Workshops that keep brushless generators running need a spare rotating rectifier: the three-phase, six-diode bridge that turns with the exciter and feeds the main field winding. Generators are often repaired on site. The bridge must therefore go on and off with the shaft and its bearing in place, using hand tools and a soldering iron, and a single failed diode must be replaceable.

It is a mid-priced spare. The maker presses, moulds and turns electrical parts. Its dies and moulds open in one direction only, and assembly is by hand.

| Item | Target or limit |
|---|---|
| Volume | 5,000 bridges a year |
| Duty | 400 V AC in, 150 Hz; 25 A DC out, continuous, in moving air at 60 °C |
| Fault | 400 A for 10 ms |
| Speed | 3,000 rpm; 3,600 rpm overspeed |
| Insulation, pole to pole and to earthed metal | clearance 5.5 mm, creepage 6.3 mm, 3 kV test |
| Mass | 160 g at most; leads and terminal screws add about 36 g |
| Earthed metal around it | shaft collar 75 mm diameter, housing bore 150 mm, removable end cover 35 mm from the core's face |
| Exciter core | 17.9 mm thick, earthed; eight 12.4 mm through holes on a 110 mm circle, in two opposite groups of four, 48⅓° apart within a group |
| Core's rivet heads | four, 12 mm across, 0.4 mm high, on a 104 mm circle, 45° either side of each group's centreline |
| Fixings | M5 x 10 screws, spring washers and 15 mm washers, from the core's far side |
| Leads | field: M6 ring lugs and M6 x 12 screws; phases: soldered |

**Design reasoning**

**What the rotor allows**

I start with the currents. Each diode conducts a third of the time, so it carries 25 / 3 = 8.3 A on average. At about 1 V drop that is 8 W each, or 48 W for the bridge. The reverse peak is 400 x 1.414 = 566 V.

Next comes the pull. At the bridge's mass limit, each side of the rotor carries 80 + 18 = 98 g with its leads, centred about 36 mm from the axis. At 3,600 rpm (377 rad/s) that gives 0.098 x 0.036 x 377² = 500 N a side.

The room is tighter than it looks, because live metal must stay 5.5 mm from the collar, the housing and the cover. That leaves a band from radius 43 to 69.5 mm, and 29.5 mm of height above the core.

A full ring would need the bearing pulled off. Two concentric pole rings would also share a 26.5 mm band with 5.5 mm between them. That leaves 10.5 mm each, too narrow for the 13 mm hexagon of a common M6 stud diode. So I split the bridge across the shaft: one half ring for the positive pole, one for the negative. Each half carries three diodes of one polarity on a live plate, which is both conductor and heat sink.

**Sinking the studs into the core**

The diodes could stand between the core's holes. An 11 mm stud reaches 9.5 mm below a 1.5 mm plate. With 1 mm of tip room, a 0.8 mm closed end and 2 mm of insulation over the core, that makes 13.3 mm. Plate and diode add 19 mm, so the tags would stand 32.3 mm from the core, only 2.7 mm from the cover.

I put the diodes in line with the holes instead, and let insulated bosses carry the stud threads down into the core. The plate's back then lies 6 mm above the core and the tags reach 25 mm, leaving 10 mm to the cover.

The same bosses solve the pull. They are 12 mm spigots in the 12.4 mm holes and bear on the core close to their roots. Were a half to stand on the ends of two bosses, 500 N on a lever of about 24 mm would put some 6 N m on each. A 2 kN screw keeps such a seat closed only to about 4 N m. Here the screws only stop the half from backing out.

Four holes a side give four stations: three diodes and one DC terminal. Two bosses, the feet, run 18 mm through the core and end 0.1 mm proud, where the M5 screws and large washers hold them. The other two, the posts, stop 10.5 mm into the core and take no screw. Both carriers are the same moulding, one turned through 180°, so one mould serves. One terminal therefore lies over a foot and the other over a post, and both kinds of live insert must accept a diode or a terminal screw.

**Plate**

The plate is a 20 mm wide half ring, 90 mm inside and 130 mm outside, with its ends parallel to the split. The poles stand 14 mm apart. Beside a 6.6 mm hole, 13.4 x 1.5 = 20.1 mm² remains, so 25 A gives 1.24 A/mm². At 1 mm thick it would be 1.87 A/mm²; I want to stay under 1.5.

Copper would conduct better, but a plate of 4.56 cm³ would weigh 41 g instead of 12 g. The bridge would go from about 140 g to 197 g. I choose aluminium 5052-H32, tin plated for its joints. At 10,000 plates a year, a compound die pierces and blanks each in one stroke. It asks for flat work, eased corners and holes well inside the edges; the narrowest margin here is 6.2 mm.

**Clamping without resin**

If the plate lay on resin, creep would slacken the electrical joint. Each live insert therefore has a 10 mm collar, 1 mm high, and the plate is clamped between hexagon and collar, metal on metal. The resin stays 1 mm clear and air passes behind the plate.

At 2 N m an M6 stud pulls about 2 / (0.2 x 0.006) = 1.7 kN. That is 83 MPa in the stud and 38 MPa on the 44 mm² collar seat.

In a foot, a live M6 insert and an earthed M5 insert lie end to end. Both are closed, so neither resin nor a screw tip can pass, and 2 mm of resin separates them. Lengths follow from the stack: 11.3 mm live, 2 mm resin, 7.7 mm earthed, and a 3 mm counterbore make up the 24 mm foot. An 11 mm stud stops 1 mm off the floor.

A post has no second insert, so its thread runs right through. Its end is live and must be kept from the core: a 4 mm counterbore and 2.4 mm of end face give 6.4 mm. An M5 fixing screw put there by mistake stops short of the live M6 thread and could not grip it.

All inserts are free-cutting brass, turned from bar, with a groove and a knurl to anchor them.

**Carrier**

I use BMC. It resists tracking and flame, and it shrinks under 0.1 %, which is 0.1 mm over the 105 mm between end stations. The plate's holes absorb that and the moulding's other pitch error. It is compression moulded over its six inserts, parting at the web's face towards the plate, with 2° draft on the web and 0.5° on the spigots. Nothing needs a side core.

The web is 15.5 mm wide and 5 mm thick, with three pockets facing the plate that save nearly 4 g. Two shallow recesses clear the rivet heads.

**Diodes and assembly**

The diodes are bought: 25 A, 1,200 V, three with the cathode on the stud and three with the anode. That is three times the mean current and 2.1 times the peak voltage.

Assembly runs in this order:

1. Screw the blind inserts onto loose threaded pins, set these and the post inserts in the mould, mould the carrier, and unscrew the pins.
2. Test each foot at 3 kV between its two inserts.
3. Lay the plate on the collars.
4. Screw in three diodes of one polarity, with contact grease under the seats and removable thread locker on the studs.
5. Build the other half, leaving the opposite end station free, so that the two terminals face each other across one split.
6. Check polarity and insulation, and pack the pair.

**Check against the brief**

- Tooling: met in layout; every tool opens in one direction.
- Volume and price: not shown yet. Eight inserts a bridge must be screwed onto mould pins by hand, 40,000 a year, so the moulding cycle must be timed and the bridge costed before release.
- Exchange on site: met in layout, to be tried on a first rotor. With the cover and leads off, two screws free a half. It draws 18 mm out of the core, then on out of the housing, and passes the shaft sideways. A 13 mm socket changes a diode once its tag is unsoldered.
- 25 A at 60 °C: to be tested. I estimate 123 °C at the junctions, against 150 °C allowed. At half speed the estimate is 144 °C, so slow running has little margin.
- 400 V: met by the diode rating.
- 400 A fault: to be tested. The diode order must guarantee it, and I count on no margin.
- Clearance: met at the drawn sizes. The least is 5.6 mm, from plate to rivet head, with only 0.1 mm to spare, so the moulded height from the collars to the web's seat on the core must be gauged. The poles are 14 mm apart.
- Creepage: met at the drawn sizes on the posts, at 6.4 mm, also with only 0.1 mm to spare, so their counterbores must be gauged too. Behind the plate it is open: at pollution degree 3 a gap under 1.5 mm counts as bridged, and the 1 mm there would leave only 4.5 mm of web beside the rivet heads. The buyer must name the degree; if it is 3, the gap must grow to 1.5 mm. Across each diode's own seal, the diode maker's rating applies.
- 3 kV: to be tested on each bridge. The thinnest resin is 1.9 mm, between live insert and core. The test between a foot's two inserts does not reach it, so the final insulation test must earth the outsides of the spigots.
- Mass: met, about 140 g against 160 g.
- Surroundings: met, with 7.5 mm to the collar, 10 mm to the housing and 10 mm to the cover. The field lugs must lie along the plates, as a lug turned inward would come too close to the collar.
- Core, fixings and leads: met by the sizes above; the fit is to be tried on a first rotor. Less 2.4 mm of washers and the 3 mm counterbore, an M5 x 10 screw enters 4.6 mm of its 5.7 mm thread. An M6 x 12 screw has 12 mm of room before its lug and washers are counted.
- Overspeed: to be tested by a hot spin. I estimate about 20 MPa in the resin against 30 MPa lasting. One end of each half has no screw and may lift about 0.65 mm at 500 N, which leaves about 9.3 mm to the cover, against 5.5 mm.

The halves must never be mounted on a flat face by their feet alone. Forward and reverse diodes look alike, so the polarity test cannot be skipped.

design.py (build123d, millimetres) builds the pieces and their assembly, and ends with product, the parts list, where each made piece names the folder of its shop programs. Its other words: joins: how the copies of a body hold; order: each copy with the way it comes from, and how far; stands: false if it is held, hung or bolted down; mounted: what a wall, door or bench holds; part_of: the larger machine; yearly: how many are made in a year; spec: the ratings, loads, sizes and flows of such a product; tools: tool points with their payload.

FILE: design.py
"""Split rotating rectifier: a three-phase bridge in two half rings, one for each DC pole."""
from build123d import *


# Ring: the generator's shaft is the Z axis
PITCH_R = 55
STATION_SPAN = 145
STATIONS = [STATION_SPAN * (k / 3 - 1 / 2) for k in range(4)]
FEET, POSTS = STATIONS[0::2], STATIONS[1::2]  # tall bosses take the mounting screws; the short ones' inserts are live
THREAD_D, THREAD_PITCH = 6, 1  # ISO 261 M6: diode studs and terminal screws
MOUNT_D, MOUNT_PITCH = 5, 0.8  # ISO 261 M5: mounting screws, which find no hold in a live insert

# Heat sink plate
PLATE_W, PLATE_T = 20, 1.5
OUTER_R, INNER_R = PITCH_R + PLATE_W / 2, PITCH_R - PLATE_W / 2
SPLIT = 14  # air between the two poles
CORNER_R = 0.5
PLATE_HOLE_D = 6.6  # ISO 273 medium for M6: takes up the pitch error of the moulded inserts

# Carrier: heights are from the back of the plate
AIR_GAP = 1  # rotation drives cooling air outward between plate and web
WEB_W, WEB_H, WEB_EDGE_R = 15.5, 6, 0.8
PAD_D, PAD_H, PAD_BLEND_R = 20, 2.5, 3
WEB_DRAFT, BOSS_DRAFT = 2, 0.5
# The web lies on the exciter's core. All four bosses are spigots in its 12.4 holes and take the centrifugal pull at their roots;
# the feet stand 0.1 proud of its far side, where their screws and washers only keep them in
BOSS_D, BOSS_EDGE_R = 12, 0.3
FOOT_H, FOOT_BORE_D = 24, 7.5
FOOT_BORE_DEPTH = 3  # leaves the closed insert room for its thread and the tap
POST_H, POST_BORE_D = 16.5, 7
POST_BORE_DEPTH = 4  # keeps 6.3 of creepage from the live insert to the core
RECESS_D, RECESS_DEPTH, RECESS_R, RECESS_ANGLE = 14, 0.5, 52, 45  # room for the core's four rivet heads
POCKET_W, POCKET_DEPTH, POCKET_SPAN = 10, 2.5, 22  # they lighten the web between the bosses

# Inserts: a diamond knurl and a groove anchor them; the knurl is drawn plain
INSERT_D = 8
LIVE_GROOVE_D, FOOT_GROOVE_D, GROOVE_W = 7.2, 6.6, 2
COLLAR_D = 10  # the plate bears on the live inserts' collars alone
END_WALL, END_R = 0.8, 0.8  # buried ends are closed against resin and screw tips, and rounded
BARRIER = 2  # resin between the live and the earthed insert of a foot
STUD_ROOM = 12  # under the diode's seat: takes standard studs of 10.7 to 11.5
UNDERCUT_D, UNDERCUT_W = 6.2, 3  # the tap runs out here, so a stud turns freely down to the floor
MOUTH_CHAMFER = 0.2
FOOT_FLOOR = FOOT_H - FOOT_BORE_DEPTH
STUD_HOLE_L = STUD_ROOM - PLATE_T
STUD_INSERT_L = STUD_HOLE_L + END_WALL
FOOT_INSERT_L = FOOT_FLOOR - BARRIER - STUD_INSERT_L
FOOT_HOLE_L = FOOT_INSERT_L - END_WALL
TAP_ROOM = 1.5  # pitches of plain hole under a tap's tip
FOOT_THREAD_L = FOOT_HOLE_L - TAP_ROOM * MOUNT_PITCH
STUD_THREAD_L = STUD_HOLE_L - UNDERCUT_W
POST_INSERT_L = POST_H - POST_BORE_DEPTH  # runs through to the plate

# Stud diode: heights are from its seat
STUD_L, STUD_CHAMFER = 11, 0.6  # stud length of JEDEC DO-203
HEX_AF, HEX_H, HEX_CORNER_R, HEX_CHAMFER = 13, 2.4, 1, 0.3
HEX_TURN = 15  # from the tag to a corner of the hexagon
RIM_D, RIM_W, RIM_H = 12.2, 0.6, 2.8
FLANGE_D, FLANGE_H = 10.2, 3.1
CAN_D, CAN_H, CAN_ROOT_R = 7.8, 10, 0.6
SEAL_D, SEAL_CROWN = 7.4, 1
SEAL_DEPTH = 1
STEM_D, STEM_H = 2.6, 11.2
TAG_W, TAG_T, TAG_FROM = 4.6, 1.1, 12.8
EYE_D, EYE_H = 2, 15
DIODE_H = 17.5

# Assembly: the two stations without a diode are the DC terminals, which face each other across one split
PLUS, MINUS = Location((0, 0, DIODE_H)), Location((0, 0, DIODE_H), (0, 0, 180))
PLUS_TURNS, MINUS_TURNS = (90, 5, 85), (90, 160, 120)  # each diode stops where its thread comes tight
UP = (Align.CENTER, Align.CENTER, Align.MIN)


def on_ring(angles, z=0, radius=PITCH_R):
    return [Vector(radius, 0, z).rotate(Axis.Z, angle) for angle in angles]


def edges_at(builder, z):
    return [edge for edge in builder.edges().filter_by(Plane.XY) if abs(edge.center().Z - z) < 0.001]


# Each insert stands on its mouth, in the carrier's frame
FOOT_SEATS = [Location(point, (180, 0, 0)) for point in on_ring(FEET, FOOT_FLOOR)]
STUD_SEATS = [Location(point) for point in on_ring(FEET)]
POST_SEATS = [Location(point) for point in on_ring(POSTS)]


def make_plate():
    with BuildPart() as plate:
        with BuildSketch() as outline:
            Circle(OUTER_R)
            Circle(INNER_R, mode=Mode.SUBTRACT)
            split(bisect_by=Plane.YZ.offset(SPLIT / 2))
            fillet(outline.vertices().group_by(Axis.X)[0], CORNER_R)
        extrude(amount=PLATE_T)
        with Locations(*on_ring(STATIONS, PLATE_T)):
            Hole(PLATE_HOLE_D / 2)
    return plate.part


def insert_blank(length, live, closed):
    """An insert's outside. A live one has the collar that carries the plate."""
    with BuildPart() as blank:
        with BuildSketch(Plane.XZ):
            Rectangle(INSERT_D / 2, length, align=Align.MIN)
            with Locations((INSERT_D / 2, length / 2)):
                Rectangle(INSERT_D - (LIVE_GROOVE_D if live else FOOT_GROOVE_D), GROOVE_W, mode=Mode.SUBTRACT)
        revolve(axis=Axis.Z)
        if live:
            Cylinder(COLLAR_D / 2, AIR_GAP, align=UP)
        if closed:
            fillet(edges_at(blank, length), END_R)
    return blank.part


FOOT_BLANK = insert_blank(FOOT_INSERT_L, live=False, closed=True)
STUD_BLANK = insert_blank(STUD_INSERT_L, live=True, closed=True)
POST_BLANK = insert_blank(POST_INSERT_L, live=True, closed=False)


def mouth(insert, z=0):
    return min(edges_at(insert, z), key=lambda edge: edge.radius)


def make_foot_insert():
    """Earthed: takes a mounting screw at the end of a foot."""
    with BuildPart() as insert:
        add(FOOT_BLANK)
        Cylinder((MOUNT_D - MOUNT_PITCH) / 2, FOOT_HOLE_L, align=UP, mode=Mode.SUBTRACT)
        Cylinder(MOUNT_D / 2, FOOT_THREAD_L, align=UP, mode=Mode.SUBTRACT)
        chamfer(mouth(insert), MOUTH_CHAMFER)
    return insert.part


def make_stud_insert():
    """Live: takes a diode or a terminal screw at the root of a foot."""
    with BuildPart() as insert:
        add(STUD_BLANK)
        Cylinder(THREAD_D / 2, STUD_THREAD_L, align=UP, mode=Mode.SUBTRACT)
        with Locations((0, 0, STUD_THREAD_L)):
            Cylinder(UNDERCUT_D / 2, UNDERCUT_W, align=UP, mode=Mode.SUBTRACT)
        chamfer(mouth(insert), MOUTH_CHAMFER)
    return insert.part


def make_post_insert():
    """Live: takes a diode or a terminal screw, and runs through a post."""
    with BuildPart() as insert:
        add(POST_BLANK)
        Hole(THREAD_D / 2)
        chamfer([mouth(insert), mouth(insert, POST_INSERT_L)], MOUTH_CHAMFER)
    return insert.part


def arc_slot(middle, span, width):
    with BuildSketch() as slot:
        with BuildLine(mode=Mode.PRIVATE):
            spine = CenterArc((0, 0), PITCH_R, middle - span / 2, span)
        SlotArc(spine, width)
    return slot.sketch


def carrier_form():
    """The carrier's outside, with solid web and bosses."""
    web = arc_slot(0, STATION_SPAN, WEB_W)
    with BuildPart() as form:
        # Web
        with BuildSketch(Plane.XY.offset(AIR_GAP)):
            add(web)
        extrude(amount=WEB_H - AIR_GAP, taper=WEB_DRAFT)
        fillet(edges_at(form, WEB_H), WEB_EDGE_R)
        # Recesses, open to the inner edge
        with BuildSketch(Plane.XY.offset(WEB_H)):
            with Locations(*on_ring([-RECESS_ANGLE, RECESS_ANGLE], radius=RECESS_R)):
                Circle(RECESS_D / 2)
        extrude(amount=-RECESS_DEPTH, taper=WEB_DRAFT, mode=Mode.SUBTRACT)
        # Pads, blended into the web's sides
        with BuildSketch(Plane.XY.offset(AIR_GAP)) as pads:
            add(web)
            with Locations(*on_ring(STATIONS)):
                Circle(PAD_D / 2)
            fillet(pads.vertices(), PAD_BLEND_R)
        extrude(amount=PAD_H - AIR_GAP, taper=WEB_DRAFT)
        # Feet and posts
        for angles, height in ((FEET, FOOT_H), (POSTS, POST_H)):
            with BuildSketch(Plane.XY.offset(WEB_H)):
                with Locations(*on_ring(angles)):
                    Circle(BOSS_D / 2)
            extrude(amount=height - WEB_H, taper=BOSS_DRAFT)
            fillet(edges_at(form, height), BOSS_EDGE_R)
    return form.part


def counterbores():
    """The mouths of the bosses, from their inserts up and out."""
    with BuildPart() as bores:
        for angles, floor, diameter in ((FEET, FOOT_FLOOR, FOOT_BORE_D), (POSTS, POST_INSERT_L, POST_BORE_D)):
            with BuildSketch(Plane.XY.offset(floor)):
                with Locations(*on_ring(angles)):
                    Circle(diameter / 2)
            extrude(amount=diameter, taper=-BOSS_DRAFT)
    return bores.part


def pockets():
    """The hollows in the web, on the side that faces the plate."""
    slots = [arc_slot((start + end) / 2, POCKET_SPAN, POCKET_W) for start, end in zip(STATIONS, STATIONS[1:])]
    with BuildPart() as hollows:
        with BuildSketch(Plane.XY.offset(AIR_GAP)):
            add(slots)
        extrude(amount=POCKET_DEPTH, taper=WEB_DRAFT)
        fillet(edges_at(hollows, AIR_GAP + POCKET_DEPTH), WEB_EDGE_R)
    return hollows.part


def make_carrier():
    with BuildPart() as carrier:
        add(carrier_form())
        add([counterbores(), pockets()], mode=Mode.SUBTRACT)
        for seats, blank in ((FOOT_SEATS, FOOT_BLANK), (STUD_SEATS, STUD_BLANK), (POST_SEATS, POST_BLANK)):
            with Locations(*seats):
                add(blank, mode=Mode.SUBTRACT)
    return carrier.part


def make_diode():
    """Stud, hexagon and can: the electrode that lies on the plate."""
    with BuildPart() as diode:
        with BuildSketch() as hexagon:
            RegularPolygon(HEX_AF / 2, 6, major_radius=False, rotation=HEX_TURN)
            fillet(hexagon.vertices(), HEX_CORNER_R)
        extrude(amount=HEX_H)
        chamfer(edges_at(diode, HEX_H), HEX_CHAMFER)
        with BuildSketch():
            Circle(RIM_D / 2)
            Circle(RIM_D / 2 - RIM_W, mode=Mode.SUBTRACT)
        extrude(amount=RIM_H)
        Cylinder(FLANGE_D / 2, FLANGE_H, align=UP)
        Cylinder(CAN_D / 2, CAN_H, align=UP)
        fillet(min(edges_at(diode, FLANGE_H), key=lambda edge: edge.radius), CAN_ROOT_R)
        with Locations((0, 0, CAN_H)):
            Hole(SEAL_D / 2, SEAL_DEPTH)
        with BuildSketch():
            Circle(THREAD_D / 2)
        extrude(amount=-STUD_L)
        chamfer(edges_at(diode, -STUD_L), STUD_CHAMFER)
    return diode.part


def make_diode_seal():
    """The resin plug that shuts the can and insulates the tag from it."""
    with BuildPart() as seal:
        with BuildSketch(Plane.XZ):
            with BuildLine():
                side = Polyline((STEM_D / 2, CAN_H + SEAL_CROWN), (STEM_D / 2, CAN_H - SEAL_DEPTH),
                                (SEAL_D / 2, CAN_H - SEAL_DEPTH), (SEAL_D / 2, CAN_H))
                TangentArc(side @ 0, side @ 1, tangent=(1, 0))
            make_face()
        revolve(axis=Axis.Z)
    return seal.part


def make_diode_tag():
    """The other electrode: a stem, flattened and pierced for the exciter's phase lead."""
    with BuildPart() as tag:
        with BuildSketch(Plane.XY.offset(STEM_H)) as stem:
            Circle(STEM_D / 2)
        with BuildSketch(Plane.XY.offset(TAG_FROM)) as flat:
            SlotOverall(TAG_W, TAG_T)
        loft()
        extrude(stem.sketch, amount=CAN_H - SEAL_DEPTH - STEM_H)
        extrude(flat.sketch, amount=DIODE_H - TAG_FROM)
        with Locations(Location((0, 0, EYE_H), (90, 0, 0))):
            Hole(EYE_D / 2)
    return tag.part


def diode_places(half, angles, turns):
    return [half * Pos(point) * Rot(Z=turn) * Rot(X=180) for point, turn in zip(on_ring(angles), turns)]


if __name__ == "__main__":
    plate, carrier = make_plate(), make_carrier()
    foot_insert, stud_insert, post_insert = make_foot_insert(), make_stud_insert(), make_post_insert()
    diode, seal, tag = make_diode(), make_diode_seal(), make_diode_tag()
    carriers = [half * Pos(Z=PLATE_T) for half in (PLUS, MINUS)]
    forward = diode_places(PLUS, STATIONS[1:], PLUS_TURNS)
    reverse = diode_places(MINUS, STATIONS[:-1], MINUS_TURNS)
    assembly = Compound(children=[
        *[half * plate for half in (PLUS, MINUS)],  # Heat sink plate
        *[place * carrier for place in carriers],  # Carrier
        *[place * seat * foot_insert for place in carriers for seat in FOOT_SEATS],  # Foot insert
        *[place * seat * stud_insert for place in carriers for seat in STUD_SEATS],  # Stud insert
        *[place * seat * post_insert for place in carriers for seat in POST_SEATS],  # Post insert
        *[place * diode for place in forward],  # Forward diode
        *[place * seal for place in forward],  # Forward diode seal
        *[place * tag for place in forward],  # Forward diode tag
        *[place * diode for place in reverse],  # Reverse diode
        *[place * seal for place in reverse],  # Reverse diode seal
        *[place * tag for place in reverse],  # Reverse diode tag
    ])


def bought_diode(name, stud_pole):
    unit = f"stud rectifier diode 25 A 1200 V 8 W, stud M{THREAD_D} x {STUD_L}, {stud_pole} on stud"
    stud = {"male": True, "d": THREAD_D, "pitch": THREAD_PITCH, "from": [0, 0, 0], "to": [0, 0, -STUD_L]}
    return {name: {"bought": unit, "material": "copper", "finish": "nickel", "grams": 7, "threads": [stud]},
            f"{name} seal": {"bought": unit, "material": "cast epoxy", "finish": "black plastic", "grams": 0.2},
            f"{name} tag": {"bought": unit, "material": "copper", "finish": "tin", "grams": 0.3}}


def turned_insert(folder, diameter, pitch, length):
    thread = {"male": False, "d": diameter, "pitch": pitch, "from": [0, 0, 0], "to": [0, 0, length]}
    return {"folder": folder, "material": "brass C360", "finish": "brass", "threads": [thread]}


def copies(name, each, half=1):
    return [f"{name}-{each * (half - 1) + k + 1}" for k in range(each)]


def inserts_of(half):
    return [copy for name in ("Foot insert", "Stud insert", "Post insert") for copy in copies(name, 2, half)]


def steps_of(half, diode_name):
    units = zip(*(copies(diode_name + part, 3) for part in ("", " seal", " tag")))
    return [{"put": inserts_of(half), "from": [0, 0, 1], "travel": 30},
            {"put": [f"Carrier-{half}"], "from": [0, 0, 1], "travel": 30},  # moulded round the inserts, not slid on
            {"put": [f"Heat sink plate-{half}"], "from": [0, 0, -1], "travel": 20},
            *[{"put": list(unit), "from": [0, 0, -1], "travel": 20} for unit in units]]  # screwed in, on a film of contact grease


STUD_IN = {"Forward diode-1": "Post insert-1", "Forward diode-2": "Stud insert-2", "Forward diode-3": "Post insert-2",
           "Reverse diode-1": "Stud insert-3", "Reverse diode-2": "Post insert-3", "Reverse diode-3": "Stud insert-4"}

product = {
    "name": "Split rotating rectifier",
    "yearly": 5000,
    "part_of": "brushless generator",
    "stands": False,
    "mounted": ["Carrier-1", "Carrier-2"],  # the exciter's core holds them by their bosses and webs
    "pieces": {
        "Heat sink plate": {"folder": "plate", "material": "aluminium 5052-H32", "finish": "tin"},
        "Carrier": {"folder": "carrier", "material": "BMC", "finish": "#cfad8c plastic"},
        "Foot insert": turned_insert("foot_insert", MOUNT_D, MOUNT_PITCH, FOOT_THREAD_L),
        "Stud insert": turned_insert("stud_insert", THREAD_D, THREAD_PITCH, STUD_THREAD_L),
        "Post insert": turned_insert("post_insert", THREAD_D, THREAD_PITCH, POST_INSERT_L),
        **bought_diode("Forward diode", "cathode"),
        **bought_diode("Reverse diode", "anode"),
    },
    "joins": [*[[f"Carrier-{half}", insert, "overmould"] for half in (1, 2) for insert in inserts_of(half)],
              *[[stud, insert, "glue"] for stud, insert in STUD_IN.items()]],
    "order": steps_of(1, "Forward diode") + steps_of(2, "Reverse diode"),
    "spec": {
        "size": [2 * OUTER_R, None, DIODE_H + PLATE_T + FOOT_H], "grams": 140,
        "volts": 400, "amps": 25, "hz": 150, "ka": 0.4, "watts_lost": 48, "cooling": "AF", "ip": 0,
        "mates": [*[[insert, "M5"] for insert in copies("Foot insert", 4)],  # M5 x 10 with spring washer and large washer, at 2 N m
                  *[[carrier, f"four spigots {BOSS_D}"] for carrier in copies("Carrier", 2)],
                  # Each DC terminal is a seat for a tinned M6 lug, under an M6 x 12 screw with washer and spring washer
                  ["Heat sink plate-1", "lug M6", on_ring([STATIONS[0]], DIODE_H)[0], [0, 0, -1]],
                  ["Heat sink plate-2", "lug M6", on_ring([180 + STATIONS[-1]], DIODE_H)[0], [0, 0, -1]]],
        "swap": {"pull": [0, 0, -1], "grip": "Carrier-1", "release": "screws", "live": False, "tools": True},  # each half by itself, on two of the generator's screws
        # Centrifugal pull of each half, with its leads and terminal screw, at 3,600 rpm overspeed: 445 N, rounded up
        "loads": [{"on": "Heat sink plate-1", "newtons": 500, "way": [1, 0, 0]},
                  {"on": "Heat sink plate-2", "newtons": 500, "way": [-1, 0, 0]}],
    },
}
